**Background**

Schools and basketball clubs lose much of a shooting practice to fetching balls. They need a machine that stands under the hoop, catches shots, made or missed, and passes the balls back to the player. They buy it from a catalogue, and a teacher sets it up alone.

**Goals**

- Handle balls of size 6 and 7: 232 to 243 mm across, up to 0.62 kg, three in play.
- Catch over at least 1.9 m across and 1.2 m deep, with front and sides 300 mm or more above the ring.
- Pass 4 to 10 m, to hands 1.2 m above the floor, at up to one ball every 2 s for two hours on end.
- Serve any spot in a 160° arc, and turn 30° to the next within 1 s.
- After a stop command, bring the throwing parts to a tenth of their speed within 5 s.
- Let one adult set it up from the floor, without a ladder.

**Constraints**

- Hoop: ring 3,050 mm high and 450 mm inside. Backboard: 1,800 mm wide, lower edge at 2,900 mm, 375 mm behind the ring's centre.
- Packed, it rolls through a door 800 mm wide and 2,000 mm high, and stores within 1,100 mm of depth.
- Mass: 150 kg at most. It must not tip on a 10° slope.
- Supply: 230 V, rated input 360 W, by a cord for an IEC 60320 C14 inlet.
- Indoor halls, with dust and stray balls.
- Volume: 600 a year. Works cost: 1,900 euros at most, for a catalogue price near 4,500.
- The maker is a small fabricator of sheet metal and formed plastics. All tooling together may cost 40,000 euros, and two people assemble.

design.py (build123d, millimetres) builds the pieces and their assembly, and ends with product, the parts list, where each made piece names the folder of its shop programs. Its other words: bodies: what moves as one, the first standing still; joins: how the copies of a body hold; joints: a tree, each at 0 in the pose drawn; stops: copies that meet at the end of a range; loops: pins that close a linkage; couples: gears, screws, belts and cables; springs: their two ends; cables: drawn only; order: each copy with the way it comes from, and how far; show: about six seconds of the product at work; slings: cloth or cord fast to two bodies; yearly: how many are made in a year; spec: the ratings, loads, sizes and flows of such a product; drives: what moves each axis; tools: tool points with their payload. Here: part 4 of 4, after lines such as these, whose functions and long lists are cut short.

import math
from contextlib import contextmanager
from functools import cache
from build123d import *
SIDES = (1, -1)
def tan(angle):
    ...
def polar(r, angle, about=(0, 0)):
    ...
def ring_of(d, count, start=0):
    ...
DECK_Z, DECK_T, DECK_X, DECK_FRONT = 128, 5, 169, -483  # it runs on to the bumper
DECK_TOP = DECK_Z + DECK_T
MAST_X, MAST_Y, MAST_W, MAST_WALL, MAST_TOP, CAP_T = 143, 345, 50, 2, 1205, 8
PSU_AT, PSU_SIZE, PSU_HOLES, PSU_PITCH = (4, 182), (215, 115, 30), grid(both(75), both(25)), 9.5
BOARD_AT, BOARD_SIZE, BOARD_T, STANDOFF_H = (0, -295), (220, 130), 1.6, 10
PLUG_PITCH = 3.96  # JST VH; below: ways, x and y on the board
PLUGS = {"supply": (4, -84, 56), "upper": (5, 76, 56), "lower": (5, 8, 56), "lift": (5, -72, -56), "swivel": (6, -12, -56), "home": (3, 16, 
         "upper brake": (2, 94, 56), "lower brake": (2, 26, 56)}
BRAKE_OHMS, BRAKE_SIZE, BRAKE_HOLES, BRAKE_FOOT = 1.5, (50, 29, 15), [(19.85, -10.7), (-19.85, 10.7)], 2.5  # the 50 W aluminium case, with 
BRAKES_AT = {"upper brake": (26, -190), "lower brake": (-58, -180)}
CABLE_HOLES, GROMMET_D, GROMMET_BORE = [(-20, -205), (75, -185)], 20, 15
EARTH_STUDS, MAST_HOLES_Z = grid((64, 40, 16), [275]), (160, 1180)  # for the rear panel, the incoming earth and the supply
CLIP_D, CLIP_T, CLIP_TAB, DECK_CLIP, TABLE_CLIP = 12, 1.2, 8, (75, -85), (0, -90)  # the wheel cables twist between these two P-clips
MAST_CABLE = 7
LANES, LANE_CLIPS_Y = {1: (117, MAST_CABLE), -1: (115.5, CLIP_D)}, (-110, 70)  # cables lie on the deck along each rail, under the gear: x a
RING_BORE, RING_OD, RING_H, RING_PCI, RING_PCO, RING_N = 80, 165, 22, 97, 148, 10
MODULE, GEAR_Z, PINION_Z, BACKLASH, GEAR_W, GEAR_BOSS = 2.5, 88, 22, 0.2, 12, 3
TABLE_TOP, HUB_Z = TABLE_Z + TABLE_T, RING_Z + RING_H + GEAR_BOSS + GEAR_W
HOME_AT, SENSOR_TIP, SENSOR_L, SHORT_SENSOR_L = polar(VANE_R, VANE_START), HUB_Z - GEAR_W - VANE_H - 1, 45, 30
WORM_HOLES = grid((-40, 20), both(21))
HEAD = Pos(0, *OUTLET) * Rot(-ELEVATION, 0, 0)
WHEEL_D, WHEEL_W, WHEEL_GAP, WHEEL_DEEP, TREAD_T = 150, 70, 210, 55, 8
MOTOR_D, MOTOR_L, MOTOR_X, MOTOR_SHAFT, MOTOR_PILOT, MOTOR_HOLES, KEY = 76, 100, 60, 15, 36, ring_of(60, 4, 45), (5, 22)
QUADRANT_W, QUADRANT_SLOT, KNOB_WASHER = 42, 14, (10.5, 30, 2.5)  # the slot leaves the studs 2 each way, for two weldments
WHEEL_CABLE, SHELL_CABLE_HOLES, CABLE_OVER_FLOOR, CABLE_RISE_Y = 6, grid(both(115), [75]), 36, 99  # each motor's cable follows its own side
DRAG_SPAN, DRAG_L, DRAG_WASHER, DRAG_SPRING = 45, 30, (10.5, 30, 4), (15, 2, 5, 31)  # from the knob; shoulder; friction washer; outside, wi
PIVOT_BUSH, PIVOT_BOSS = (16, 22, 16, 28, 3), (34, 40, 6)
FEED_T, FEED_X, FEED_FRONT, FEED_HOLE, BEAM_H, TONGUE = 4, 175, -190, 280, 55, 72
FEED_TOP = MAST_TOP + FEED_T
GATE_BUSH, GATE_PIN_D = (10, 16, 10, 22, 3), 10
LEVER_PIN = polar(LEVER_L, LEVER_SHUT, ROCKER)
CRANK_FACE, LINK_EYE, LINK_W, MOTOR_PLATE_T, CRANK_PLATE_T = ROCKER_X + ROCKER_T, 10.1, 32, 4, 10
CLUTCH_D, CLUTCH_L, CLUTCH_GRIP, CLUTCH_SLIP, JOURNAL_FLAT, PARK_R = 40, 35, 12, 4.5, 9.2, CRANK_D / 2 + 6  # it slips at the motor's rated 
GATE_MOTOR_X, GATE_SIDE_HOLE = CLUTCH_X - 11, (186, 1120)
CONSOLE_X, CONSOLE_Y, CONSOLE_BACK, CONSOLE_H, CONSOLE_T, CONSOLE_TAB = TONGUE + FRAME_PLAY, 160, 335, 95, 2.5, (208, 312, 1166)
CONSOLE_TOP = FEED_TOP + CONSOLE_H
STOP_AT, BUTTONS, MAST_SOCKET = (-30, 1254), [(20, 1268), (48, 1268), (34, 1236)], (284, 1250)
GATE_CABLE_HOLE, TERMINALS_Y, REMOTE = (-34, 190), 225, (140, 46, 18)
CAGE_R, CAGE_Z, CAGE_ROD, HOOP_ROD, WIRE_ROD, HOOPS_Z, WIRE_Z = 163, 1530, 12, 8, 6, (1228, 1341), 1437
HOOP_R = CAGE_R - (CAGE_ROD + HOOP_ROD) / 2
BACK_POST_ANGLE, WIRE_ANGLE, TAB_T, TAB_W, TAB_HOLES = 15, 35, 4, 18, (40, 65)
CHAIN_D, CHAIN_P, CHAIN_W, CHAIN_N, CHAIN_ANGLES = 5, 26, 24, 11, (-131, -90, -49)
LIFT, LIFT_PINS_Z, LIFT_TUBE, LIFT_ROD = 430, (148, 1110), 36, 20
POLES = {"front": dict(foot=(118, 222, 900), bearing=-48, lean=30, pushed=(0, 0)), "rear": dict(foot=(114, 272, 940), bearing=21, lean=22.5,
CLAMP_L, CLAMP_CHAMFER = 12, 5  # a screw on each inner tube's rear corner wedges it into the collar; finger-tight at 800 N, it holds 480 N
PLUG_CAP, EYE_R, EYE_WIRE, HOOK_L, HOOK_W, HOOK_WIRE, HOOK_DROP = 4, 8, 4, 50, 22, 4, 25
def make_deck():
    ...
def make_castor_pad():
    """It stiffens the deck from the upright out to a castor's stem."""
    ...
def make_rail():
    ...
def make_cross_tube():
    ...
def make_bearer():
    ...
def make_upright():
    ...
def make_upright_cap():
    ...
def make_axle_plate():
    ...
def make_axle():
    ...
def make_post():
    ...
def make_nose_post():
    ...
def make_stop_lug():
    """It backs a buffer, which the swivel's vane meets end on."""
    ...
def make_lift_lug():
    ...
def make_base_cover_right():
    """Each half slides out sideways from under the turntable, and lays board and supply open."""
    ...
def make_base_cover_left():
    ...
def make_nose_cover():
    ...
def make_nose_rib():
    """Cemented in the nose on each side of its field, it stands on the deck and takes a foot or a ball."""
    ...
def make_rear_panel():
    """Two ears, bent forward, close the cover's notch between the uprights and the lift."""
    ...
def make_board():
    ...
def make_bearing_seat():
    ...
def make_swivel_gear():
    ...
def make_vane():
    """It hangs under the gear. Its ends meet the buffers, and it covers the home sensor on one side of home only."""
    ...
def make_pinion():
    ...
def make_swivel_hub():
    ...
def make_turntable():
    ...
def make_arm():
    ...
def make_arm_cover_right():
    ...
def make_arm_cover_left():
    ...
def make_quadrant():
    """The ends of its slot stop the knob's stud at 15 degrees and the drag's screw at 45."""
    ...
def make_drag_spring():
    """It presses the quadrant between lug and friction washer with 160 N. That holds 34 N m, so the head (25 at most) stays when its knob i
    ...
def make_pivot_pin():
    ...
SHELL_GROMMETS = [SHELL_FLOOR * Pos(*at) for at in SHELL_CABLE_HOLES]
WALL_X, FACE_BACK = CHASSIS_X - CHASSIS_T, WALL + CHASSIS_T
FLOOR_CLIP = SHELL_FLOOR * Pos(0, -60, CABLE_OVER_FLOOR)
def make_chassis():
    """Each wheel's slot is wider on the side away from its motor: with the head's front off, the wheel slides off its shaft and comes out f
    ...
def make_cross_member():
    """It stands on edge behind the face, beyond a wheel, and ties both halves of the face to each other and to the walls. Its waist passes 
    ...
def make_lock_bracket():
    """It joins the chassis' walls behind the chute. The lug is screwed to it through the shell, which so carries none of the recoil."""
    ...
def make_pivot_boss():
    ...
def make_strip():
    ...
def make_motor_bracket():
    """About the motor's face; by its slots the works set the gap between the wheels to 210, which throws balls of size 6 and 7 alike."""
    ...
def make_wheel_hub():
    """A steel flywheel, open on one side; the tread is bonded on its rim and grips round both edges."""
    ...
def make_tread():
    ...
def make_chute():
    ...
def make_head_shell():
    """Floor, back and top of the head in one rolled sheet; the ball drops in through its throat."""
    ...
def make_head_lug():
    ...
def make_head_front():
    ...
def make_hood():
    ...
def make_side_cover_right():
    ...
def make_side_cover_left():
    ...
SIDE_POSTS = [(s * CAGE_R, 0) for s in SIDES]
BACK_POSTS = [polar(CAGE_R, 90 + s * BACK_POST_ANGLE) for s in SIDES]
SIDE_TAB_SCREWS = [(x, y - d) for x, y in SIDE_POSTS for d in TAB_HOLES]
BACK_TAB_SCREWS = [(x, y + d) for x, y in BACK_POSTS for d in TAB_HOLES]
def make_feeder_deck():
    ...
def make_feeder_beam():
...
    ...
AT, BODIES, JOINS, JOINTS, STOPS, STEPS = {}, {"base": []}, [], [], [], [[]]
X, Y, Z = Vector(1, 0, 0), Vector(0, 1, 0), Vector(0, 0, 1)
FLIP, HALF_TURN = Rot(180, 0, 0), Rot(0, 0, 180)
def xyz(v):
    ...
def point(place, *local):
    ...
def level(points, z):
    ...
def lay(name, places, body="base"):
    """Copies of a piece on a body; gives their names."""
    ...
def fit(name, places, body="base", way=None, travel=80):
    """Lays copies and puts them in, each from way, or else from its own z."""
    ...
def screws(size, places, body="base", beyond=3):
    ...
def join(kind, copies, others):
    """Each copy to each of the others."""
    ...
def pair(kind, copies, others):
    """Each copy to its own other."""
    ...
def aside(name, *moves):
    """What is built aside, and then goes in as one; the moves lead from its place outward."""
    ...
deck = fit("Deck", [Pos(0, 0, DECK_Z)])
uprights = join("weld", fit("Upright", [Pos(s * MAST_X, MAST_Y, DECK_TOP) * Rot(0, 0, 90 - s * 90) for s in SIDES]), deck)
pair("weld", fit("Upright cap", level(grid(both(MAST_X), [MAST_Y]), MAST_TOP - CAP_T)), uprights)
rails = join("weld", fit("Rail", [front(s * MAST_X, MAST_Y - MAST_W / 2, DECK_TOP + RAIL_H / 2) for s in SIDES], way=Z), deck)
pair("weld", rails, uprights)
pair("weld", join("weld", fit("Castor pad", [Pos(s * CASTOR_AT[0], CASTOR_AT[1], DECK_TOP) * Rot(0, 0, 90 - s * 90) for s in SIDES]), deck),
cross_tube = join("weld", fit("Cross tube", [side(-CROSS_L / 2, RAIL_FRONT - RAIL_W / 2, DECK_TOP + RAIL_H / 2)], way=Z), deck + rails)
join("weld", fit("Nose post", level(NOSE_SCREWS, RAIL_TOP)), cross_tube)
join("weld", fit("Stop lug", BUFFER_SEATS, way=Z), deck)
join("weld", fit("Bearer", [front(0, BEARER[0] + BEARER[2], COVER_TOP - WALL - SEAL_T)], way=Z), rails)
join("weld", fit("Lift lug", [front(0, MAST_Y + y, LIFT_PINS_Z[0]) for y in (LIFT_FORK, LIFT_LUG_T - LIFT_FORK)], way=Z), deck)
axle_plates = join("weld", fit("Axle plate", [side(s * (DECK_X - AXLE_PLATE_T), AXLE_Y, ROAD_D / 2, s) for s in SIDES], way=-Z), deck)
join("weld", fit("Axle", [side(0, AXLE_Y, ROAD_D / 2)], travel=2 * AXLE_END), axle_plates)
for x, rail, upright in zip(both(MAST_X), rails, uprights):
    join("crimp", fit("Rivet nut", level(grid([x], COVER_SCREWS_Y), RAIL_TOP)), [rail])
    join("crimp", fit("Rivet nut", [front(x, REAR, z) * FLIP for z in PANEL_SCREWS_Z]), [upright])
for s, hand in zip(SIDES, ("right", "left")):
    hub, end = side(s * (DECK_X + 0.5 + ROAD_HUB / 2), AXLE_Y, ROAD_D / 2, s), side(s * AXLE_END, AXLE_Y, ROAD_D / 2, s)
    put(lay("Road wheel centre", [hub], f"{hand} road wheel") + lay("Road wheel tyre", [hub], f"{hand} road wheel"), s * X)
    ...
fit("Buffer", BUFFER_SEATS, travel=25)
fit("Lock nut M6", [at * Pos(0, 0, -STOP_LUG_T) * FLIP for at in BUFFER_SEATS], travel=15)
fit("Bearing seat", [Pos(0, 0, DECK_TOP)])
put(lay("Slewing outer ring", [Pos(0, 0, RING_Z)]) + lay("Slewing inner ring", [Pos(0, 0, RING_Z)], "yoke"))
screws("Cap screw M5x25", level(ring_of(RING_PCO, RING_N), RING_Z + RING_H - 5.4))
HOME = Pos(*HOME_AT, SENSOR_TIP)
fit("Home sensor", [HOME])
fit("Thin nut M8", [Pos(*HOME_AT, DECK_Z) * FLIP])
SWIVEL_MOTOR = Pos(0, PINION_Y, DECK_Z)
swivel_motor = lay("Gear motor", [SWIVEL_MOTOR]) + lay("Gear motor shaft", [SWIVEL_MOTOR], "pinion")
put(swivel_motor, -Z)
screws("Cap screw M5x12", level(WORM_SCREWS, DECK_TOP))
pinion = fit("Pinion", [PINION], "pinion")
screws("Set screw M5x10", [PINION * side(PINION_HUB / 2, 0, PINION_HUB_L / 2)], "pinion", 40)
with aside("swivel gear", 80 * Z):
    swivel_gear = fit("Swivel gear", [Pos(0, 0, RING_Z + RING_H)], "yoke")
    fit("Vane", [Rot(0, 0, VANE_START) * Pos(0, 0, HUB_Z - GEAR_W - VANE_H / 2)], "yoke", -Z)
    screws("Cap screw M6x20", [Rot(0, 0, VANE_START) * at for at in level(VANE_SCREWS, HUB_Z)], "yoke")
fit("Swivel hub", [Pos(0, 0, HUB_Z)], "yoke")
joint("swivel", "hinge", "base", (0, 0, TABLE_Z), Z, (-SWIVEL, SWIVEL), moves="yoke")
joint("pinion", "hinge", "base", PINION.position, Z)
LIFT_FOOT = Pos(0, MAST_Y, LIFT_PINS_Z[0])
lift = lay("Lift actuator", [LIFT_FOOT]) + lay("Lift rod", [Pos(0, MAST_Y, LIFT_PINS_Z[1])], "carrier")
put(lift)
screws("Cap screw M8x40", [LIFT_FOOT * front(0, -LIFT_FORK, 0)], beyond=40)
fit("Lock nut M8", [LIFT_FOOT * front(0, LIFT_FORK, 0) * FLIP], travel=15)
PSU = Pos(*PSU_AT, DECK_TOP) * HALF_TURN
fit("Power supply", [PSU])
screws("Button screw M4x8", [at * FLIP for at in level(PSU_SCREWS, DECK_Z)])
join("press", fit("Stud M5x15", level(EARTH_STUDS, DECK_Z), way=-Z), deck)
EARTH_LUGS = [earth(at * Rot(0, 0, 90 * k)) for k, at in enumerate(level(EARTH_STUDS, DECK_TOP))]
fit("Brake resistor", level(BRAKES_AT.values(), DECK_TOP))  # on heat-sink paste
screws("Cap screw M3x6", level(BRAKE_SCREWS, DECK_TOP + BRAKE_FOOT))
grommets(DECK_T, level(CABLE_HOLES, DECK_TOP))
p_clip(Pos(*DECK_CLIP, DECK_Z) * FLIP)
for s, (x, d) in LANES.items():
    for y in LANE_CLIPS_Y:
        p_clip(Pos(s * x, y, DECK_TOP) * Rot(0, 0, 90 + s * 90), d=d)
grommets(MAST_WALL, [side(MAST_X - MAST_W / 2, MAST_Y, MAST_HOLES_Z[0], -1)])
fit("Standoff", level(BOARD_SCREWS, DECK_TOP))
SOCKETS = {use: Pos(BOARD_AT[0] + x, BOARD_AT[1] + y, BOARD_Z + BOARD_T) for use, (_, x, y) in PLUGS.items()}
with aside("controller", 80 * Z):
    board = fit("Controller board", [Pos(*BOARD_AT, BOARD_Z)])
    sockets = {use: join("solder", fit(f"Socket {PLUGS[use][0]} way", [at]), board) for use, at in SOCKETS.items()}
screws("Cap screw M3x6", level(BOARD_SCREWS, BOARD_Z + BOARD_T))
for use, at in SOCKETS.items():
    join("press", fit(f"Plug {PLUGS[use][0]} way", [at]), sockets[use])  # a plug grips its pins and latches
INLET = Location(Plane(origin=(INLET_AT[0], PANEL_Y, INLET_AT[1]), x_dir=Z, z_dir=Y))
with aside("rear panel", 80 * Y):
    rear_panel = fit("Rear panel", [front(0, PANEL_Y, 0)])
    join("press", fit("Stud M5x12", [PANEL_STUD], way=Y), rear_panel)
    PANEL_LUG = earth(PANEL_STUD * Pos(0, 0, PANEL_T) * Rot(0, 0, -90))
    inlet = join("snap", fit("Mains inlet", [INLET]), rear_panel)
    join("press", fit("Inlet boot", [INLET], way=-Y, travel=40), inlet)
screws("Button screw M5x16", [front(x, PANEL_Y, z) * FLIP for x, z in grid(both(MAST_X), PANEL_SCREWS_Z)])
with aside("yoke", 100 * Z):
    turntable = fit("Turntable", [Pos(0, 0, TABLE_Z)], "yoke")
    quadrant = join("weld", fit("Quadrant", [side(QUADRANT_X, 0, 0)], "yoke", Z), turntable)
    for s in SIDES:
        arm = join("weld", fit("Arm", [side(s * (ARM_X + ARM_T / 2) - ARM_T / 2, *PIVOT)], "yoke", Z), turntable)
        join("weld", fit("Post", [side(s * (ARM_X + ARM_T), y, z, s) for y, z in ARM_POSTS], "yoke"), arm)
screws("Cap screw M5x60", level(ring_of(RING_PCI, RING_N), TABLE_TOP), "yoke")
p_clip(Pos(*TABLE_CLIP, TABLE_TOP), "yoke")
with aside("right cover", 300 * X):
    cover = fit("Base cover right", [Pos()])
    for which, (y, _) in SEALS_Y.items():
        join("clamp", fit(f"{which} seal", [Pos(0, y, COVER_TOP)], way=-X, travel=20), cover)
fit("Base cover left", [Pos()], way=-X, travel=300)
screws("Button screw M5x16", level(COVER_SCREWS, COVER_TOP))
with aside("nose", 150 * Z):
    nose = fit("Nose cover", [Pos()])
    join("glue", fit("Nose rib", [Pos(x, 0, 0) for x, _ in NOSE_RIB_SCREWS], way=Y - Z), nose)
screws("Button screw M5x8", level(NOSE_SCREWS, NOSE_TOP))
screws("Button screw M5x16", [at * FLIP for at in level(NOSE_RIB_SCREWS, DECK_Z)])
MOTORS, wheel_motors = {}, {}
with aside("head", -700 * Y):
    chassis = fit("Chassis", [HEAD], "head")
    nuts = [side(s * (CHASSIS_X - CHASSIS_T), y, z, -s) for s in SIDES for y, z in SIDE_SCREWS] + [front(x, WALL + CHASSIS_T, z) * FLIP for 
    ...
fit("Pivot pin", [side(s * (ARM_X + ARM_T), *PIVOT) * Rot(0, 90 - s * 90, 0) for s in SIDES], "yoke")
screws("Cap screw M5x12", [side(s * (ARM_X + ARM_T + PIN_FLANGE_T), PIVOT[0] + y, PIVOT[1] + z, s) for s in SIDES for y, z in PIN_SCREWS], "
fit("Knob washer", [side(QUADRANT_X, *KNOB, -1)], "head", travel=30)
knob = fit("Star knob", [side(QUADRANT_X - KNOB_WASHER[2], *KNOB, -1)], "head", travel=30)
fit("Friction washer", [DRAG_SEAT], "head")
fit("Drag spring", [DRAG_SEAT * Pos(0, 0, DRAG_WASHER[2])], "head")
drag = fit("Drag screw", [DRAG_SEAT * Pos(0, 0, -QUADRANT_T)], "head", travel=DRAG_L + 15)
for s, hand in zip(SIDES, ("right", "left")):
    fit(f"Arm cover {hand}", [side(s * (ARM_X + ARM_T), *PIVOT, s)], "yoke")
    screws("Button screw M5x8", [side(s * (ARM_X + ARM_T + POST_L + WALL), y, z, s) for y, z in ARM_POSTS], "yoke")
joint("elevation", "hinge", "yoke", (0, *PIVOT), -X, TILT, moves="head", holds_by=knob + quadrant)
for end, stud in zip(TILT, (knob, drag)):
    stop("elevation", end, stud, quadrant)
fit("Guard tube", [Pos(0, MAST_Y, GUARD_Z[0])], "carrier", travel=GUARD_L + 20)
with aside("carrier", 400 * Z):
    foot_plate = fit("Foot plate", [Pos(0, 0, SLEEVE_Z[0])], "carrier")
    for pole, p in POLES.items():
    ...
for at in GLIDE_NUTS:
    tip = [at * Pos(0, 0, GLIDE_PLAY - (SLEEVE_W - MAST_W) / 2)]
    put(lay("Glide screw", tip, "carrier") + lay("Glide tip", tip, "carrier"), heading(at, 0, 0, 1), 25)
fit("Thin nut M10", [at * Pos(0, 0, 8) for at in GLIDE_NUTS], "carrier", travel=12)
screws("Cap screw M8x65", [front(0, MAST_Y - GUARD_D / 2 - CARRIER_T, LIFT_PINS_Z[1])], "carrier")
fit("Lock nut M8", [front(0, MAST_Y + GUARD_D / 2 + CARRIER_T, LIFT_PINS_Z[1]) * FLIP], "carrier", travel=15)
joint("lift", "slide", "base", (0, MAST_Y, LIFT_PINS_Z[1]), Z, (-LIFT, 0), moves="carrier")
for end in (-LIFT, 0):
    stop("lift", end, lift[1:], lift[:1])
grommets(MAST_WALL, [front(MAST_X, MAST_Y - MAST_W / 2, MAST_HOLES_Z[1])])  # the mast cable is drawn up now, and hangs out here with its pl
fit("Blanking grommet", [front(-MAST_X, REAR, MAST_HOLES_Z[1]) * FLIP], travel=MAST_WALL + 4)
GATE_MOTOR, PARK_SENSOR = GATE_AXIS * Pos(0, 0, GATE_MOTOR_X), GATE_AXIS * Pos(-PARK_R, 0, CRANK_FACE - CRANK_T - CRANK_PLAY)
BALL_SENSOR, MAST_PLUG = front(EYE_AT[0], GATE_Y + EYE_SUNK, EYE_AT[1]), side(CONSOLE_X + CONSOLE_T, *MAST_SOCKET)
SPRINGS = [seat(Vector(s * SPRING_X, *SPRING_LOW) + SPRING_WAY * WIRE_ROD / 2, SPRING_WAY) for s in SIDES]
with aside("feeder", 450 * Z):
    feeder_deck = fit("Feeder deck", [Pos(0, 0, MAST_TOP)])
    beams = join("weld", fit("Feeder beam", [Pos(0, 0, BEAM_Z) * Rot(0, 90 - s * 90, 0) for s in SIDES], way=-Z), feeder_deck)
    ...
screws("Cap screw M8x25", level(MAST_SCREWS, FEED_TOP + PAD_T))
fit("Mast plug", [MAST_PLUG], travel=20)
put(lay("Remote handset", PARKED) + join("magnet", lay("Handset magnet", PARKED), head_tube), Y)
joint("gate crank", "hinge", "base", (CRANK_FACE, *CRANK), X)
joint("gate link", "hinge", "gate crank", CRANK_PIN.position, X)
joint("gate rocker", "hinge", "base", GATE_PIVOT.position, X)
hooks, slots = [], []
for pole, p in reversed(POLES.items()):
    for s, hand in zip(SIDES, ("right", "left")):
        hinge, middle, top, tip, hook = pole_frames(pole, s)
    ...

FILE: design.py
# Cage weldment, MIG; chains and net
with aside("cage", 150 * Z):
    rim = fit("Cage rim", [Pos(0, 0, CAGE_Z)])
    posts = join("weld", fit("Side post", level(SIDE_POSTS, FEED_TOP + TAB_T), way=-Z) + fit("Back post", level(BACK_POSTS, CONSOLE_TOP + TAB_T), way=-Z), rim)
    wires = join("weld", fit("Cage wire", level([polar(HOOP_R + (HOOP_ROD + WIRE_ROD) / 2, s * WIRE_ANGLE - 90) for s in SIDES], POST_TOP - WIRE_L), way=-Z), rim)
    join("weld", fit("Cross wire", [Pos(0, 0, WIRE_Z) * Rot(0, 0, -90 - CROSS_WIRE_TURN / 2)], way=Y, travel=20), wires)
    join("weld", fit("Cage hoop", [Pos(0, 0, HOOPS_Z[1])], way=-Z, travel=150), posts + wires)
    join("weld", fit("Cage hoop", [Pos(0, 0, HOOPS_Z[0])], way=-Z), posts[:2] + wires)
    pair("weld", fit("Cage tab", [at * HALF_TURN for at in level(SIDE_POSTS, FEED_TOP)] + level(BACK_POSTS, CONSOLE_TOP), way=-Z, travel=20), posts)
    for s, post in zip(SIDES, posts):
        join("weld", fit("Cage stay", [Pos(s * (CAGE_R + (CAGE_ROD + HOOP_ROD) / 2), 0, FEED_TOP + TAB_T)], way=s * X, travel=20), [post])
screws("Button screw M5x16", level(SIDE_TAB_SCREWS, FEED_TOP + TAB_T))
screws("Button screw M5x12", level(BACK_TAB_SCREWS, CONSOLE_TOP + TAB_T))
chains = join("linked", lay("Chain", [Rot(0, 0, a) * Pos(CAGE_R, 0, CAGE_Z + CAGE_ROD / 2) for a in CHAIN_ANGLES]), rim)
net = join("tie", lay("Net", [Pos()]), rim)
STEPS[-1] += [{"put": chains, "in_place": "opened"}, {"put": net, "in_place": "tied"}]


# ---- Cables
def cable(d, finish, *legs):
    """A run through corners, each rounded to a little over three diameters. A leg is a body and its corners."""
    corners = [(body, Vector(p)) for body, *points in legs for p in points]
    ways = [(b - a).normalized() for (_, a), (_, b) in zip(corners, corners[1:])]
    through = [(*corners[0], ways[0])]
    for (body, p), u, v in zip(corners[1:], ways, ways[1:]):
        back = 3.1 * d * tan(u.get_angle(v) / 2)
        through += [(body, p - u * back, u), (body, p + v * back, v)] if back > 0.1 else [(body, p, u)]
    through.append((*corners[-1], ways[-1]))
    return {"d": d, "finish": finish, "through": [[body, xyz(p), xyz(way)] for body, p, way in through]}


def from_plug(use, z, pin=0):
    """Out of a plug on the board, and up to z."""
    p = point(SOCKETS[use], pin * PLUG_PITCH, -0.65, PLUG_TOP)
    return p, (p.X, p.Y, z)


def to_supply(k, x):
    """From the lane at x into a terminal of the power supply."""
    p = point(PSU, *psu_terminal(k)) + Vector(-3.3, 0, 1.5)
    return (x, p.Y, p.Z), p


def in_head(*points):
    return [point(HEAD, *p) for p in points]


def mains_cables():
    for k, (tab, colour, y, x) in enumerate((("live", "brown", 252, -109), ("neutral", "blue", 258, -113))):
        p = point(INLET, *INLET_TABS[tab])
        yield cable(2.6, colour + " plastic", ("base", p, (p.X, y, p.Z), (x, y, p.Z), *to_supply(k, x)))
    tab, (to_panel, stud, onward), panel = point(INLET, *INLET_TABS["earth"]), EARTH_LUGS, PANEL_LUG
    yield cable(2.6, "green plastic", ("base", tab, tab - 14 * Y, stud + 14 * Y, stud))
    yield cable(2.6, "green plastic", ("base", onward, (-117, onward.Y, onward.Z), *to_supply(2, -117)))
    yield cable(2.6, "green plastic", ("base", to_panel, (panel.X, to_panel.Y, to_panel.Z), (panel.X, panel.Y, to_panel.Z), panel))


def in_lane(s, x=0, z=0):
    """Along a rail, through its two clips."""
    at, d = LANES[s]
    return [(s * at + x, y, DECK_TOP + CLIP_T + d / 2 + z) for y in (LANE_CLIPS_Y[0] - 25, LANE_CLIPS_Y[1] + 20)]


def supply_cables():
    for k, (colour, x, z) in enumerate((("black", -4.2, 0.2), ("black", -1.6, 3.2), ("red", 1.6, 3.2), ("red", 4.2, 0.2))):
        (plug, above), run = from_plug("supply", 176, k - 1.5), in_lane(-1, x, z)
        lane, terminal = to_supply(4 + k, -119.5 + 3.1 * k)
        yield cable(2.8, colour + " plastic", ("base", plug, above, (plug.X, -212, above[2]), (run[0][0], -165, run[0][2]), *run, (lane[0], 125, lane[2]), lane, terminal))


def wheel_cables():
    """Each lies in a slack bight on the turntable, and is clipped to the side wall on its way to the motor."""
    (hx, hy), on_wall, lead_x = CABLE_HOLES[1], WALL_X - CLIP_T - WHEEL_CABLE / 2, MOTOR_X + MOTOR_LEAD[2]
    foot = point(FLOOR_CLIP, 0, -20, 0).Z
    for s, (name, motor), hole in zip(SIDES, MOTORS.items(), SHELL_GROMMETS):
        x, rise, grommet = s * WHEEL_CABLE / 2, CLIP_D / 2 + CLIP_T, HEAD * hole
        under = [(DECK_CLIP[0] + x, DECK_CLIP[1] + y, DECK_Z - rise) for y in (-25, 20)]
        over = [(u, y, TABLE_TOP + rise) for u, y in ((x, TABLE_CLIP[1] + 15), (x, -140), (s * 55, -235), (s * 150, -235), (s * 160, -190))]
        inside = [*[point(FLOOR_CLIP, s * on_wall, y, 0) for y in (30, -20)], *[(s * on_wall, CABLE_RISE_Y, z) for z in (foot, s * 92)], (s * lead_x, WHEEL_DEEP, s * 92)]
        yield cable(WHEEL_CABLE, "black rubber", ("base", *from_plug(name.split()[0], 184), (hx + x, hy, 184), (hx + x, hy, 97), *under, (2 * x, 0, 97), (2 * x, 0, 160)), ("yoke", (2 * x, 0, 242), *over),
                    ("head", point(grommet, 0, 0, -36), point(grommet, 0, 0, CABLE_OVER_FLOOR), *in_head(*inside), point(motor, *MOTOR_LEAD)))


def brake_cables():
    for use, (x, y) in BRAKES_AT.items():
        for s in SIDES:
            high, end = 170 - 2 * s, Vector(x + s * BRAKE_TAG[0], y, DECK_TOP + BRAKE_TAG[2])
            plug, above = from_plug(use, high, s / 2)
            yield cable(2.6, "white plastic", ("base", plug, above, (end.X, end.Y, high), end))


def base_cables():
    (ax, ay), (hx, hy) = CABLE_HOLES
    lead = point(SWIVEL_MOTOR, *WORM_LEAD)
    yield cable(6, "grey plastic", ("base", *from_plug("swivel", 184), (ax, ay, 184), (ax, ay, lead.Z), lead))
    yield cable(4, "grey plastic", ("base", *from_plug("home", 176), (40, -225, 170), (hx, hy - 4.8, 156), (hx, hy - 4.8, 86), (hx, HOME_AT[1], 86), (*HOME_AT, 86), point(HOME, 0, 0, -SHORT_SENSOR_L)))
    lead = point(LIFT_FOOT, *LIFT_LEAD)
    run = in_lane(-1, 0, -3.4)
    x, _, z = run[0]
    yield cable(5, "black rubber", ("base", *from_plug("lift", 180), (-117, -310, 180), (-117, -250, z), (x, -200, z), *run, (x, 255, z), (lead.X, 280, lead.Z - 12), (lead.X, 305, lead.Z), lead))


def mast_cables():
    low, high = MAST_HOLES_Z
    (ty, tz), (gx, gy), top = MAST_SOCKET, GATE_CABLE_HOLE, FEED_TOP + TERMINALS_H

    def to_strip(x, z):
        return (x, TERMINALS_Y, z), (x, TERMINALS_Y, top)

    run = in_lane(1)
    x, _, z = run[0]
    yield cable(MAST_CABLE, "grey plastic", ("base", *from_plug("mast", 184), (x, -305, 184), (x, -230, z), *run, (x, 250, z), (92, 295, low), (92, MAST_Y, low), (MAST_X, MAST_Y, low), (MAST_X, MAST_Y, high),
                                             (MAST_X, ty, high), (MAST_X, ty, tz), point(MAST_PLUG, 0, 0, MAST_PLUG_END)))
    yield cable(5, "grey plastic", ("base", point(MAST_PLUG, 0, 0, -CONSOLE_T - 12), (35, ty, tz), *to_strip(25, tz)))
    lead, rear = point(GATE_MOTOR, *WORM_LEAD), point(BALL_SENSOR, 0, 0, -SENSOR_L)
    (hy, hz), park = GATE_SIDE_HOLE, point(PARK_SENSOR, 0, 0, -SHORT_SENSOR_L)
    yield cable(5, "grey plastic", ("base", lead, (lead.X, 192, lead.Z), (lead.X - 9, hy, hz - 40), (lead.X - 9, hy, hz), (gx - 3, hy, hz), (gx - 3, gy, 1170), (gx - 3, gy, 1247), *to_strip(-35, 1247)))
    yield cable(4, "grey plastic", ("base", park, park - 16 * X, (park.X - 16, park.Y, 1100), (gx - 2, gy + 5, 1170), (gx - 2, gy + 5, 1237), *to_strip(-45, 1237)))
    yield cable(4, "grey plastic", ("base", rear, rear + 16 * Y, (rear.X, rear.Y + 16, 1170), (gx + 3, rear.Y + 16, 1170), (gx + 3, gy, 1180), (gx + 3, gy, 1240), *to_strip(-15, 1240)))
    for at, deep, x in zip([STOP_BUTTON] + PUSH_BUTTONS, (47, 24, 24, 24), (-25, 5, 45, 15)):
        p = point(at, 0, 0, -deep)
        yield cable(3.5, "black rubber", ("base", p, p - 12 * Y, (x, 255, p.Z + 4), *to_strip(x, p.Z + 4)))


def copies(name, piece):
    return [at * piece for at in AT[name]]


if __name__ == "__main__":
    assembly = Compound(children=[
        *copies("Deck", make_deck()),  # Deck
        *copies("Upright", make_upright()),  # Upright
        *copies("Upright cap", make_upright_cap()),  # Upright cap
        *copies("Rail", make_rail()),  # Rail
        *copies("Castor pad", make_castor_pad()),  # Castor pad
        *copies("Cross tube", make_cross_tube()),  # Cross tube
        *copies("Post", make_post()),  # Post
        *copies("Nose post", make_nose_post()),  # Nose post
        *copies("Stop lug", make_stop_lug()),  # Stop lug
        *copies("Bearer", make_bearer()),  # Bearer
        *copies("Lift lug", make_lift_lug()),  # Lift lug
        *copies("Axle plate", make_axle_plate()),  # Axle plate
        *copies("Axle", make_axle()),  # Axle
        *copies("Rivet nut", make_rivet_nut()),  # Rivet nut
        *copies("Road wheel centre", make_road_wheel_centre()),  # Road wheel centre
        *copies("Road wheel tyre", make_road_wheel_tyre()),  # Road wheel tyre
        *copies("Axle washer", make_washer(8.4, 24, 2)),  # Axle washer
        *copies("Button screw M8x16", make_screw("ISO7380", 8, 16)),  # Button screw M8x16
        *copies("Castor head", make_castor_head()),  # Castor head
        *copies("Castor fork", make_castor_fork()),  # Castor fork
        *copies("Castor wheel", make_castor_wheel()),  # Castor wheel
        *copies("Flange nut", make_flange_nut()),  # Flange nut
        *copies("Bearing seat", make_bearing_seat()),  # Bearing seat

        *copies("Slewing outer ring", make_outer_ring()),  # Slewing outer ring
        *copies("Slewing inner ring", make_inner_ring()),  # Slewing inner ring
        *copies("Cap screw M5x25", make_screw("ISO4762", 5, 25)),  # Cap screw M5x25
        *copies("Buffer", make_buffer()),  # Buffer
        *copies("Lock nut M6", make_lock_nut(6)),  # Lock nut M6
        *copies("Home sensor", make_sensor(8, SHORT_SENSOR_L)),  # Home sensor
        *copies("Thin nut M8", make_thin_nut(8, 13, 4)),  # Thin nut M8
        *copies("Gear motor", make_gear_motor()),  # Gear motor
        *copies("Gear motor shaft", make_gear_motor_shaft()),  # Gear motor shaft
        *copies("Cap screw M5x12", make_screw("ISO4762", 5, 12)),  # Cap screw M5x12
        *copies("Pinion", make_pinion()),  # Pinion
        *copies("Set screw M5x10", make_set_screw(5, 10)),  # Set screw M5x10
        *copies("Swivel gear", make_swivel_gear()),  # Swivel gear
        *copies("Vane", make_vane()),  # Vane
        *copies("Cap screw M6x20", make_screw("ISO4762", 6, 20)),  # Cap screw M6x20
        *copies("Cap screw M8x12", make_screw("ISO4762", 8, 12)),  # Cap screw M8x12
        *copies("Swivel hub", make_swivel_hub()),  # Swivel hub
        *copies("Lift actuator", make_lift_housing()),  # Lift actuator
        *copies("Lift rod", make_lift_rod()),  # Lift rod
        *copies("Cap screw M8x40", make_screw("ISO4762", 8, 40)),  # Cap screw M8x40
        *copies("Lock nut M8", make_lock_nut(8)),  # Lock nut M8
        *copies("Power supply", make_supply()),  # Power supply
        *copies("Button screw M4x8", make_screw("ISO7380", 4, 8)),  # Button screw M4x8
        *copies("Ring terminal", make_ring_terminal()),  # Ring terminal
        *copies("Stud M5x15", make_stud(5, 15)),  # Stud M5x15
        *copies("Toothed washer", make_washer(5.3, 10, 0.6)),  # Toothed washer
        *copies("Brake resistor", make_brake_resistor()),  # Brake resistor
        *copies("Grommet 5", make_grommet(5)),  # Grommet 5
        *copies("P-clip 12", make_p_clip(CLIP_D)),  # P-clip 12
        *copies("P-clip 7", make_p_clip(MAST_CABLE)),  # P-clip 7
        *copies("P-clip 6", make_p_clip(WHEEL_CABLE)),  # P-clip 6
        *copies("Washer M4", make_washer(4.3, 9, 0.8)),  # Washer M4
        *copies("Grommet 2", make_grommet(2)),  # Grommet 2
        *copies("Blanking grommet", make_grommet(MAST_WALL, 0)),  # Blanking grommet
        *copies("Standoff", make_standoff()),  # Standoff
        *copies("Controller board", make_board()),  # Controller board
        *copies("Socket 2 way", make_board_socket(2)),  # Socket 2 way
        *copies("Socket 4 way", make_board_socket(4)),  # Socket 4 way
        *copies("Socket 5 way", make_board_socket(5)),  # Socket 5 way
        *copies("Socket 6 way", make_board_socket(6)),  # Socket 6 way
        *copies("Socket 3 way", make_board_socket(3)),  # Socket 3 way
        *copies("Socket 10 way", make_board_socket(10)),  # Socket 10 way
        *copies("Cap screw M3x6", make_screw("ISO4762", 3, 6)),  # Cap screw M3x6
        *copies("Plug 2 way", make_plug(2)),  # Plug 2 way
        *copies("Plug 4 way", make_plug(4)),  # Plug 4 way
        *copies("Plug 5 way", make_plug(5)),  # Plug 5 way
        *copies("Plug 6 way", make_plug(6)),  # Plug 6 way
        *copies("Plug 3 way", make_plug(3)),  # Plug 3 way
        *copies("Plug 10 way", make_plug(10)),  # Plug 10 way
        *copies("Rear panel", make_rear_panel()),  # Rear panel
        *copies("Stud M5x12", make_stud(5, 12)),  # Stud M5x12
        *copies("Lock nut M5", make_lock_nut(5)),  # Lock nut M5
        *copies("Button screw M5x16", make_screw("ISO7380", 5, 16)),  # Button screw M5x16
        *copies("Mains inlet", make_inlet()),  # Mains inlet
        *copies("Inlet boot", make_inlet_boot()),  # Inlet boot
        *copies("Turntable", make_turntable()),  # Turntable
        *copies("Quadrant", make_quadrant()),  # Quadrant
        *copies("Arm", make_arm()),  # Arm
        *copies("Cap screw M5x60", make_screw("ISO4762", 5, 60)),  # Cap screw M5x60
        *copies("Base cover right", make_base_cover_right()),  # Base cover right
        *copies("Front seal", make_seal("Front")),  # Front seal
        *copies("Rear seal", make_seal("Rear")),  # Rear seal
        *copies("Base cover left", make_base_cover_left()),  # Base cover left
        *copies("Nose cover", make_nose_cover()),  # Nose cover
        *copies("Nose rib", make_nose_rib()),  # Nose rib
        *copies("Button screw M5x8", make_screw("ISO7380", 5, 8)),  # Button screw M5x8
        *copies("Chassis", make_chassis()),  # Chassis
        *copies("Cross member", make_cross_member()),  # Cross member
        *copies("Lock bracket", make_lock_bracket()),  # Lock bracket
        *copies("Weld nut", make_weld_nut(5, 9, 4.2)),  # Weld nut
        *copies("Pivot boss", make_pivot_boss()),  # Pivot boss
        *copies("Strip", make_strip()),  # Strip
        *copies("Pivot bush", make_bush(*PIVOT_BUSH)),  # Pivot bush
        *copies("Stud M6x20", make_stud(6, 20)),  # Stud M6x20
        *copies("Motor bracket", make_motor_bracket()),  # Motor bracket
        *copies("Wheel motor", make_wheel_motor()),  # Wheel motor
        *copies("Wheel motor shaft", make_wheel_motor_shaft()),  # Wheel motor shaft
        *copies("Key", make_key()),  # Key
        *copies("Wheel hub", make_wheel_hub()),  # Wheel hub
        *copies("Tread", make_tread()),  # Tread
        *copies("Wheel washer", make_washer(6.4, 25, 1.5)),  # Wheel washer
        *copies("Cap screw M6x16", make_screw("ISO4762", 6, 16)),  # Cap screw M6x16
        *copies("Washer M6", make_washer(6.4, 12, 1.6)),  # Washer M6
        *copies("Chute", make_chute()),  # Chute
        *copies("Head shell", make_head_shell()),  # Head shell
        *copies("Head lug", make_head_lug()),  # Head lug
        *copies("Cap screw M6x60", make_screw("ISO4762", 6, 60)),  # Cap screw M6x60
        *copies("Side cover right", make_side_cover_right()),  # Side cover right
        *copies("Button screw M5x12", make_screw("ISO7380", 5, 12)),  # Button screw M5x12
        *copies("Side cover left", make_side_cover_left()),  # Side cover left
        *copies("Head front", make_head_front()),  # Head front
        *copies("Hood", make_hood()),  # Hood
        *copies("Button screw M3x10", make_screw("ISO7380", 3, 10)),  # Button screw M3x10
        *copies("Lock nut M3", make_lock_nut(3)),  # Lock nut M3
        *copies("Pivot pin", make_pivot_pin()),  # Pivot pin
        *copies("Knob washer", make_washer(*KNOB_WASHER)),  # Knob washer
        *copies("Star knob", make_star_knob()),  # Star knob
        *copies("Friction washer", make_washer(*DRAG_WASHER)),  # Friction washer
        *copies("Drag spring", make_drag_spring()),  # Drag spring
        *copies("Drag screw", make_shoulder_screw(DRAG_L)),  # Drag screw
        *copies("Arm cover right", make_arm_cover_right()),  # Arm cover right
        *copies("Arm cover left", make_arm_cover_left()),  # Arm cover left
        *copies("Guard tube", make_guard_tube()),  # Guard tube
        *copies("Foot plate", make_foot_plate()),  # Foot plate
        *copies("Front lug", make_front_lug()),  # Front lug
        *copies("Rear lug", make_rear_lug()),  # Rear lug
        *copies("Sleeve", make_sleeve()),  # Sleeve
        *copies("Carrier plate", make_carrier_plate()),  # Carrier plate
        *copies("Carrier tie", make_carrier_tie()),  # Carrier tie
        *copies("Weld nut M10", make_weld_nut(10, 17, 8)),  # Weld nut M10
        *copies("Glide", make_glide()),  # Glide
        *copies("Glide screw", make_glide_screw_screw()),  # Glide screw
        *copies("Glide tip", make_glide_screw_tip()),  # Glide tip
        *copies("Thin nut M10", make_thin_nut(10, 16, 5)),  # Thin nut M10
        *copies("Wing right", make_wing_right()),  # Wing right
        *copies("Wing left", make_wing_left()),  # Wing left
        *copies("Cap screw M8x65", make_screw("ISO4762", 8, 65)),  # Cap screw M8x65
        *copies("Lower tube", make_lower_tube()),  # Lower tube
        *copies("Middle tube", make_middle_tube()),  # Middle tube
        *copies("Lower guide", make_lower_guide()),  # Lower guide
        *copies("Lower collar", make_lower_collar()),  # Lower collar
        *copies("Button screw M4x6", make_screw("ISO7380", 4, 6)),  # Button screw M4x6
        *copies("Clamp screw", make_thumb_screw(6, CLAMP_L)),  # Clamp screw
        *copies("Top tube", make_top_tube()),  # Top tube
        *copies("Upper guide", make_upper_guide()),  # Upper guide
        *copies("Upper collar", make_upper_collar()),  # Upper collar
        *copies("Tip plug", make_tip_plug()),  # Tip plug
        *copies("Snap hook", make_snap_hook()),  # Snap hook
        *copies("Eye", make_eye()),  # Eye
        *copies("Cap screw M8x50", make_screw("ISO4762", 8, 50)),  # Cap screw M8x50
        *copies("Feeder deck", make_feeder_deck()),  # Feeder deck
        *copies("Feeder beam", make_feeder_beam()),  # Feeder beam
        *copies("Head tube", make_head_tube()),  # Head tube
        *copies("Mast pad", make_mast_pad()),  # Mast pad
        *copies("Front guide", make_front_guide()),  # Front guide
        *copies("Guide rib", make_guide_rib()),  # Guide rib
        *copies("Wing pad", make_wing_pad()),  # Wing pad
        *copies("Side guide", make_side_guide()),  # Side guide
        *copies("Grommet 4", make_grommet(4)),  # Grommet 4
        *copies("Gate housing", make_gate_housing()),  # Gate housing
        *copies("Gate motor plate", make_gate_motor_plate()),  # Gate motor plate
        *copies("Crank plate", make_crank_plate()),  # Crank plate
        *copies("Crank boss", make_crank_boss()),  # Crank boss
        *copies("Crank bush", make_crank_bush()),  # Crank bush
        *copies("Crank", make_crank()),  # Crank
        *copies("Slip coupling", make_slip_coupling()),  # Slip coupling
        *copies("Park sensor", make_sensor(8, SHORT_SENSOR_L)),  # Park sensor
        *copies("Gate cover", make_gate_cover()),  # Gate cover
        *copies("Rocker hub", make_rocker_hub()),  # Rocker hub
        *copies("Rocker lever", make_rocker_lever()),  # Rocker lever
        *copies("Rocker arm", make_rocker_arm()),  # Rocker arm
        *copies("Spring rod", make_spring_rod()),  # Spring rod
        *copies("Gate bush", make_bush(*GATE_BUSH)),  # Gate bush
        *copies("Roller", make_roller()),  # Roller
        *copies("Cap screw M8x90", make_screw("ISO4762", 8, 90)),  # Cap screw M8x90
        *copies("Gate pin", make_gate_pin()),  # Gate pin
        *copies("E-clip", make_e_clip()),  # E-clip
        *copies("Link washer", make_washer(10.5, 18, 1.6)),  # Link washer
        *copies("Link", make_link()),  # Link
        *copies("Shoulder screw", make_shoulder_screw(10)),  # Shoulder screw
        *copies("Spring anchor", make_spring_anchor()),  # Spring anchor
        *copies("Gate spring", make_gate_spring()),  # Gate spring
        *copies("Ball sensor", make_sensor(12, SENSOR_L)),  # Ball sensor
        *copies("Thin nut M12", make_thin_nut(12, 18, 6)),  # Thin nut M12
        *copies("Fascia", make_fascia()),  # Fascia
        *copies("Terminal strip", make_terminal_strip()),  # Terminal strip
        *copies("Cap screw M3x10", make_screw("ISO4762", 3, 10)),  # Cap screw M3x10
        *copies("Console", make_console()),  # Console
        *copies("Mast socket", make_mast_socket()),  # Mast socket
        *copies("Mast socket nut", make_thin_nut(16, 18, 2)),  # Mast socket nut
        *copies("Stop button body", make_stop_body()),  # Stop button body
        *copies("Stop button head", make_stop_head()),  # Stop button head
        *copies("Stop button nut", make_thin_nut(22, 25, 6)),  # Stop button nut
        *copies("Stop button contacts", make_stop_contacts()),  # Stop button contacts
        *copies("Push button", make_button()),  # Push button
        *copies("Push button nut", make_thin_nut(16, 18, 3)),  # Push button nut
        *copies("Front block", make_front_block()),  # Front block
        *copies("Rear block", make_rear_block()),  # Rear block
        *copies("Cap screw M8x25", make_screw("ISO4762", 8, 25)),  # Cap screw M8x25
        *copies("Mast plug", make_mast_plug()),  # Mast plug
        *copies("Remote handset", make_remote()),  # Remote handset
        *copies("Handset magnet", make_remote_magnet()),  # Handset magnet
        *copies("Cage rim", make_cage_rim()),  # Cage rim
        *copies("Side post", make_side_post()),  # Side post
        *copies("Back post", make_back_post()),  # Back post
        *copies("Cage wire", make_cage_wire()),  # Cage wire
        *copies("Cross wire", make_cross_wire()),  # Cross wire
        *copies("Cage hoop", make_cage_hoop()),  # Cage hoop
        *copies("Cage tab", make_cage_tab()),  # Cage tab
        *copies("Cage stay", make_cage_stay()),  # Cage stay
        *copies("Chain", make_chain()),  # Chain
        *copies("Net", make_net()),  # Net
    ])


def made(material, finish, *names):
    return {name: {"folder": name.lower().replace(" ", "_"), "material": material, "finish": finish} for name in names}


def unit(name, material, finish, grams, *threads, **more):
    return {"bought": name, "material": material, "finish": finish, "grams": grams, **({"threads": list(threads)} if threads else {}), **more}


def thread(d, z0, z1, at=(0, 0), male=False, pitch=None):
    return {"male": male, "d": d, "pitch": pitch or PITCH[d], "from": xyz((*at, z0)), "to": xyz((*at, z1))}


PAINT, PLASTIC = "#2e3138 paint", "#26282e plastic"
GEAR_MOTOR = "worm gear motor 24 V 30 W 40 rpm, 4.5 N m, shaft 12 x 54, with Hall encoder"
WHEEL_MOTOR = "permanent-magnet dc motor 24 V 150 W 1800 rpm, 0.8 N m, 76 x 100, shaft 15 mm, with Hall speed sensor"
ACTUATOR = f"electric linear actuator 24 V, 1500 N, 6 mm/s, stroke {LIFT}, self-locking, with end switches and a geared 10-turn feedback potentiometer"  # its stroke is to order
SLEWING_RING = "bolted crossed roller bearing 80 x 165 x 22, static 50.9 kN"
CASTOR = "braked stem castor, grey rubber wheel 100 x 32, 128 high, stem M12 x 25, 80 kg"
ROAD_WHEEL = "solid wheel 160 x 44, bore 20, plain bearing, rubber, 135 kg"
STOP = "latching mushroom emergency stop switch for a 22 mm hole, 1 NC, 3 A"
PUSH = "stainless momentary push switch for a 16 mm hole, 3 A"
MAST_CONNECTOR = "GX aviation connector, 16 mm panel socket, 10 pins, 3 A"
HOOK = "stainless eye bolt M5 x 12 with a captive snap hook 50 x 4"
GLIDE_SCREW = "set screw with nylon tip M10 x 20, socket 5"
HANDSET = "two-way 433 MHz remote control handset with LCD, 12 keys and a magnet in its back, with its cells"
STANDARDS = {"Cap": "ISO4762", "Button": "ISO7380", "Set": "ISO4026"}

product = {
    "name": "Basketball rebounding and passing machine",
    "yearly": 600,
    "pieces": {
        **made("mild steel S235", PAINT, "Deck", "Upright", "Upright cap", "Rail", "Castor pad", "Cross tube", "Bearer", "Post", "Nose post", "Stop lug", "Lift lug", "Axle plate", "Axle", "Rear panel",
               "Turntable", "Quadrant", "Arm", "Chassis", "Cross member", "Lock bracket", "Pivot boss", "Strip", "Motor bracket", "Head lug",
               "Foot plate", "Front lug", "Rear lug", "Sleeve", "Carrier plate", "Carrier tie", "Wing pad", "Wing right", "Wing left",
               "Feeder deck", "Feeder beam", "Head tube", "Mast pad", "Front guide", "Guide rib", "Side guide", "Fascia", "Console", "Gate housing", "Gate motor plate", "Crank plate", "Crank boss",
               "Rocker hub", "Rocker lever", "Rocker arm", "Spring rod", "Cage rim", "Side post", "Back post", "Cage wire", "Cross wire", "Cage hoop", "Cage tab", "Cage stay"),
        **made("mild steel S235", "blackened steel", "Bearing seat", "Vane", "Wheel hub", "Crank"),
        **made("aluminium 6061-T6", "black anodised aluminium", "Swivel hub"),
        **made("steel C45", "blackened steel", "Swivel gear", "Pinion", "Pivot pin", "Gate pin"),
        **made("ABS", PLASTIC, "Base cover right", "Base cover left", "Nose cover", "Arm cover right", "Arm cover left", "Head front", "Hood", "Side cover right", "Side cover left", "Chute"),
        **made("ABS", "black plastic", "Nose rib"),
        **made("aluminium 5052-H32", PAINT, "Head shell", "Gate cover"),
        **made("rubber", "#d8243a rubber", "Tread"),
        **made("stainless steel 304", "stainless steel", "Guard tube", "Lower tube", "Middle tube", "Top tube"),
        **made("aluminium 6063-T6", "aluminium", "Lower collar", "Upper collar"),
        **made("acetal (POM)", "black plastic", "Link", "Roller", "Front block", "Rear block"),
        **made("PVC", "grey plastic", "Lower guide", "Upper guide"),
        **made("spring steel", "zinc steel", "Gate spring", "Drag spring"),
        **made("FR4", "green", "Controller board"),
        **{name: {"bought": f"{STANDARDS[name.split()[0]]} {name.split()[-1]}", "finish": "blackened steel" if name == "Button screw M3x10" else "zinc steel"} for name in AT if " screw M" in name},
        **{f"Lock nut M{d}": {"bought": f"ISO10511 M{d}"} for d in (3, 5, 6, 8)},
        **{f"Stud {size}": {"bought": f"STUD {size}"} for size in ("M5x12", "M5x15", "M6x20")},
        "Thin nut M8": {"bought": "ISO4035 M8x1"},
        "Thin nut M10": {"bought": "ISO4035 M10"},
        "Thin nut M12": {"bought": "ISO4035 M12x1"},
        **{f"Washer M{d}": {"bought": f"ISO7089 M{d}"} for d in (4, 6)},
        "E-clip": {"bought": "DIN6799 8"},
        "Rivet nut": unit("blind rivet nut M5, flat head, sheet 0.5-3, steel", "zinc steel", "zinc steel", 2, thread(5, -6.5, -12)),
        "Flange nut": unit("serrated flange nut M12, class 8, zinc plated, DIN 6923", "mild steel", "zinc steel", 20, thread(12, 0, 12)),
        "Weld nut": unit("square weld nut DIN 928 M5, unplated", "mild steel", PAINT, 2, thread(5, 0, 4.2)),
        "Weld nut M10": unit("square weld nut DIN 928 M10, unplated", "mild steel", PAINT, 13, thread(10, 0, 8)),
        "Glide screw": unit(GLIDE_SCREW, "steel, 45H", "blackened steel", 7.43, thread(10, GLIDE_SCREW_OUT, GLIDE_SCREW_L, male=True)),
        "Glide tip": unit(GLIDE_SCREW, "pa66", "white plastic", 0.105),
        "Glide": unit("snap-in glide button, head 25 x 2, for an 8 mm hole in 2 mm sheet", "pa6", "black plastic", 1.3),
        "Spring anchor": unit("grooved spring anchor post M5 x 12, 5 x 14", "mild steel", "zinc steel", 5, thread(5, 0, -12, male=True)),
        "Axle washer": unit("large or penny washer ISO7093 M8, 24 x 2, zinc steel", "mild steel", "zinc steel", 6),
        "Wheel washer": unit("large or penny washer M6, 25 x 1.5, zinc steel", "mild steel", "zinc steel", 5),
        "Link washer": unit("small washer ISO 7092 M10, 18 x 1.6, zinc steel", "mild steel", "zinc steel", 2),
        "Knob washer": unit("large or penny washer ISO7093 M10, 30 x 2.5, zinc steel", "mild steel", "zinc steel", 12),
        "Toothed washer": unit("serrated lock washer DIN 6798 A M5, 10 x 0.6, zinc steel", "spring steel", "zinc steel", 0.3),
        "Friction washer": unit("friction washer 10.5 x 30 x 4, brake lining on a steel back", "steel and phenolic friction lining", "#4a3f36 plastic", 12),
        "Slip coupling": unit(f"friction torque limiting coupling 40 x 35, bores 12 and 20, set to {CLUTCH_SLIP} N m", "steel and friction lining", "blackened steel", 230,
                              *[{"male": False, "d": 5, "pitch": PITCH[5], "from": [CLUTCH_D / 2, 0, z], "to": [flat + 1, 0, z]} for flat, z in CLUTCH_SCREWS]),
        **{name: unit(f"shoulder screw 10 x {n}, M8, ISO 7379, 12.9", "alloy steel 12.9", "blackened steel", grams, thread(8, -2.8, -13, male=True)) for name, n, grams in (("Shoulder screw", 10, 20), ("Drag screw", DRAG_L, 33))},
        "Clamp screw": unit("knurled thumb screw M6 x 12, low, head 24 x 5", "stainless steel 303", "stainless steel", 20, thread(6, 0, -CLAMP_L, male=True)),
        "Star knob": unit("star knob 50, M10x20 stud, DIN 6336", "pa6, glass-filled, with a steel stud", "black plastic", 58, thread(10, 0, -20, male=True)),
        "Standoff": unit("brass board pillar M3 x 10, with a 6 mm stud", "brass", "brass", 2, thread(3, 0, -6, male=True), thread(3, STANDOFF_H, 3)),
        "Key": unit("parallel key DIN6885 A 5 x 5 x 22, steel C45", "steel C45", "bright steel", 4),
        "Pivot bush": unit("flanged sintered bush 16 x 22 x 16, flange 28 x 3", "sintered bronze", "bronze", 24),
        "Gate bush": unit("flanged sintered bush 10 x 16 x 10, flange 22 x 3", "sintered bronze", "bronze", 12),
        "Crank bush": unit("sintered bronze bush 20 x 26 x 30", "sintered bronze", "bronze", 44),
        "Buffer": unit("rubber buffer 20 x 15, M6, stud 18 mm", "rubber", "black rubber", 14, thread(6, 0, -18, male=True)),
        **{f"P-clip {d}": unit(f"nylon P-clip {d} mm, 10 wide, M4, black", "pa6", "black plastic", 1, flexible=True) for d in (WHEEL_CABLE, MAST_CABLE, CLIP_D)},
        **{f"{which} seal": unit(f"H-section joining seal for 3 mm panels, 12 wide, {y1 - y0:g} long", "rubber EPDM", "black rubber", 8, flexible=True) for which, (y0, y1) in SEALS_Y.items()},
        "Inlet boot": unit("insulating boot for a switched and fused C14 inlet", "soft PVC", "black rubber", 10, flexible=True),
        **{f"Grommet {t}": unit(f"rubber grommet for a 20 mm hole, 20 x 15, {t} mm panel", "rubber", "black rubber", 2, flexible=True) for t in (MAST_WALL, FEED_T, DECK_T)},
        "Blanking grommet": unit("closed rubber blanking plug for a 20 mm hole, 2 mm panel", "rubber", "black rubber", 3, flexible=True),
        "Road wheel centre": unit(ROAD_WHEEL, "pa6", "black plastic", 240),
        "Road wheel tyre": unit(ROAD_WHEEL, "rubber", "#55565a rubber", 400),
        "Castor head": unit(CASTOR, "zinc steel", "zinc steel", 82, thread(12, 0, 25, male=True)),
        "Castor fork": unit(CASTOR, "zinc steel", "zinc steel", 218),
        "Castor wheel": unit(CASTOR, "rubber", "#55565a rubber", 230),
        "Slewing outer ring": unit(SLEWING_RING, "bearing steel", "ground steel", 1479),
        "Slewing inner ring": unit(SLEWING_RING, "bearing steel", "ground steel", 1121, *[thread(5, RING_H, 0, at) for at in ring_of(RING_PCI, RING_N)]),
        "Gear motor": unit(GEAR_MOTOR, "zinc and steel", "black paint", 1000, *[thread(5, 0, -10, at) for at in WORM_HOLES]),
        "Gear motor shaft": unit(GEAR_MOTOR, "steel", "bright steel", 65),
        "Wheel motor": unit(WHEEL_MOTOR, "steel", "black paint", 2100, *[thread(5, 0, 10, at) for at in MOTOR_HOLES]),
        "Wheel motor shaft": unit(WHEEL_MOTOR, "steel", "bright steel", 200, thread(6, HUB_WEB + 0.5, HUB_WEB + 16.5)),
        "Lift actuator": unit(ACTUATOR, "aluminium and zinc", "aluminium", 1150),
        "Lift rod": unit(ACTUATOR, "stainless steel", "chrome", 700),
        "Power supply": unit("enclosed power supply 24 V 350 W, 14.6 A, 215 x 115 x 30", "aluminium", "aluminium", 760, *[thread(4, 0, 5, at) for at in PSU_HOLES]),
        "Mains inlet": unit("IEC appliance inlet with switch and fuse, C14, 10 A, snap-in, 2 mm", "pa6", "black plastic", 29),
        "Brake resistor": unit(f"aluminium-housed wirewound resistor {BRAKE_OHMS} ohm, 50 W, 50 x 29 x 15", "aluminium and ceramic", "gold anodised aluminium", 32),
        "Ring terminal": unit("earth ring lug M5 for 1.5 mm2, tinned", "copper, tinned", "tin", 1),
        **{f"Socket {n} way": unit(f"JST VH board header, {n} way, 10 A", "pa6", "white plastic", n / 2) for n, *_ in PLUGS.values()},
        **{f"Plug {n} way": unit(f"JST VH crimp plug housing, {n} way, 10 A", "pa6", "white plastic", n / 2) for n, *_ in PLUGS.values()},
        "Terminal strip": unit("terminal strip, 12 way, 10 A", "pa6", "white plastic", 35),
        "Mast socket": unit(MAST_CONNECTOR, "zinc alloy, nickel plated", "nickel", 12, thread(16, -CONSOLE_T, 11.5 - CONSOLE_T, male=True, pitch=1)),
        "Mast socket nut": unit(MAST_CONNECTOR, "nickel brass", "nickel", 1.4, thread(16, 0, 2, pitch=1)),
        "Mast plug": unit("GX aviation plug GX16-10, 10 contacts, 7 mm cable, 3 A", "zinc alloy, nickel plated", "nickel", 24, thread(16, 5 - CONSOLE_T, 11.5 - CONSOLE_T, pitch=1)),
        "Remote handset": unit(HANDSET, "ABS", "black plastic", 100),

        "Handset magnet": unit(HANDSET, "neodymium magnet", "nickel", 11),
        **{name: unit("inductive proximity sensor M8 x 1, 30 long, 24 V, NPN open collector, range 2.5 mm", "nickel brass", "nickel", 12, thread(8, -0.5, 1 - SHORT_SENSOR_L, male=True, pitch=1)) for name in ("Home sensor", "Park sensor")},
        "Ball sensor": unit("diffuse photoelectric sensor M12 x 1, 24 V, NPN open collector, range 100 mm", "pbt", "red plastic", 20, thread(12, -0.5, 1 - SENSOR_L, male=True, pitch=1)),
        "Stop button body": unit(STOP, "pa6", "black plastic", 14, thread(22, -0.5, -13, male=True, pitch=1.5)),
        "Stop button head": unit(STOP, "pa6", "red plastic", 14),
        "Stop button nut": unit(STOP, "pa6", "grey plastic", 4, thread(22, 0, 6, pitch=1.5)),
        "Stop button contacts": unit(STOP, "pa6", "grey plastic", 17),
        "Push button": unit(PUSH, "stainless steel 304", "stainless steel", 16, thread(16, 0, -15, male=True, pitch=1)),
        "Push button nut": unit(PUSH, "nickel brass", "nickel", 2, thread(16, 0, 3, pitch=1)),
        "Tip plug": unit("ribbed threaded tube insert M5 for tube 20 x 20 x 1.2", "pa6", "#d9d9d6 plastic", 9, thread(5, PLUG_CAP, PLUG_CAP - 18)),
        "Eye": unit(HOOK, "stainless steel 304", "stainless steel", 9, thread(5, 0, -12, male=True)),
        "Snap hook": unit(HOOK, "stainless steel 304", "stainless steel", 12),
        "Chain": unit(f"link chain {CHAIN_D} x {CHAIN_P}, {CHAIN_N} links, black", "mild steel", "#2a2b2e paint", 140),
        "Net": unit("knotted polyethylene ball net, 5 mm cord, with edge rope and loops", "polyethylene cord", "#1c1c1e fabric", 2400, flexible=True),
    },
    "bodies": BODIES,
    "joins": JOINS,
    "joints": JOINTS,
    "stops": STOPS,
    "loops": [{"between": ["gate link", "gate rocker"], "at": xyz((CRANK_FACE, *LEVER_PIN)), "axis": xyz(X)}, *slots],
    "couples": [{"follows": "pinion", "drive": "swivel", "ratio": -GEAR_Z / PINION_Z, "between": pinion + swivel_gear}],
    "springs": [{"copy": spring, "from": ["gate rocker", xyz(at.position)], "to": ["base", xyz(point(at, 0, 0, SPRING_L))]} for spring, at in zip(springs, SPRINGS)],
    "slings": [[*net, "base", f"{pole} {hand} top"] for pole in POLES for hand in ("right", "left")],
    "drives": [  # peaks are what the board's current limits give, 2.1 A in a bridge and 3.7 A in a wheel, not the motors' stall
        {"joint": "swivel", "by": swivel_motor, "rated": 17, "peak": 27, "speed": 60},
        *[{"joint": name, "by": motor, "rated": 0.4, "peak": 0.4, "speed": 1800 * 6} for name, motor in wheel_motors.items()],
        {"joint": "gate crank", "by": gate_motor, "rated": CLUTCH_SLIP, "peak": CLUTCH_SLIP, "speed": 40 * 6},  # its coupling passes no more
        {"joint": "lift", "by": lift, "rated": 1500, "peak": 1500, "speed": 6},
    ],
    "tools": [{"on": "Head front-1", "at": xyz(HEAD.position), "payload_kg": 0.62}],
    # Mains 100 to 240 V: inlet with switch and T5A fuse, under a boot -> live and neutral -> supply. The inlet's earth goes to a stud of its own on the deck; supply and rear panel are bonded from two more.
    # 24 V, 14.6 A from the supply, by four wires, to four fuses on the board: 7.5 A for each wheel, 5 A for the bridges, and 1 A for logic, relay coils and the 24 V of sensors and stop button.
    # 5 V, 0.5 A from the board's regulator for controller, radio, encoder, speed sensors and the lift's potentiometer. With all that can run together at its limit, 2 x 3.7 + 2 x 2.1 + 0.2 = 11.8 A.
    # The stop button holds in three relays and enables the wheels' gate driver, and the controller reads it. Let go, one relay cuts the bridges off, and the other two each part a wheel motor from the supply
    # and short it through its 1.5 ohm, 50 W resistor on the deck (two white wires each): the wheels are down to a tenth of their speed in 4 s, and feed nothing back.
    # The relays switch for the stop button only. They close again after the start button, with the wheels at rest, onto precharged capacitors, and not if the controller finds a contact welded.
    # Wheel motors, 3.7 A each at 0.4 N m: a MOSFET, a freewheel diode, and a shunt whose comparator ends each pulse at 3.7 A; two 6 mm cables, with the speed sensors' cores, through the swivel's bore.
    # For a short pass a second MOSFET slows the wheel through the same resistor: 10 A at first, and 15 W on average in a drill of long and short passes.
    # A ball is fed only when both wheels are at their set speed, and a wheel that stalls is switched off.
    # Swivel motor, 1.3 A, and its encoder: bridge 1, the 6 mm cable under the deck. Home sensor: an input, the 4 mm cable. Lift, 1.5 A, and its potentiometer: bridge 2, the 5 mm cable.
    # The lift runs only while its button is held, with the head at home and all else at rest; swivel, gate and wheels run only while the potentiometer shows the lift right up.
    # The 7 mm cable runs up the mast to its plug on the console, and on to the terminal strip: gate motor, 1.3 A, from bridge 3; park sensor, three buttons and the sensor that counts the balls, to inputs; the stop button.
    # The gate runs until the crank's flag stands before the park sensor, wherever its coupling has slipped to, and is switched off if that takes over 3 s. Within 10 degrees of there a ball does not slip it.
    # Each input has a suppressor, a capacitor and a series resistor, and each switch and sensor a 2k2 pull-up.
    # The handset sets and shows speed, spin, interval, spots and count, by the board's two-way radio, which the controller's crystal times; its magnet parks it behind the head tube.
    "cables": [*mains_cables(), *supply_cables(), *wheel_cables(), *brake_cables(), *base_cables(), *mast_cables()],
    "order": STEPS[0],
    "show": [
        {"move": {"lift": -40}, "seconds": 0.6},
        {"move": {"lift": 0, "elevation": 10}, "seconds": 0.6},
        {"move": {"swivel": -45, "upper wheel": 720, "lower wheel": 720}, "seconds": 0.8},
        {"move": {"gate crank": 360, "upper wheel": 2160, "lower wheel": 2160}, "seconds": 1.5, "steady": True},
        {"move": {"swivel": 45, "elevation": 0, "upper wheel": 3600, "lower wheel": 3600}, "seconds": 1.5},
        {"move": {"gate crank": 720, "upper wheel": 5040, "lower wheel": 5040}, "seconds": 1.5, "steady": True},
    ],
    "spec": {"size": [2365, 1660, 3620], "grams": 134000, "volts": 230, "watts": 360},
}
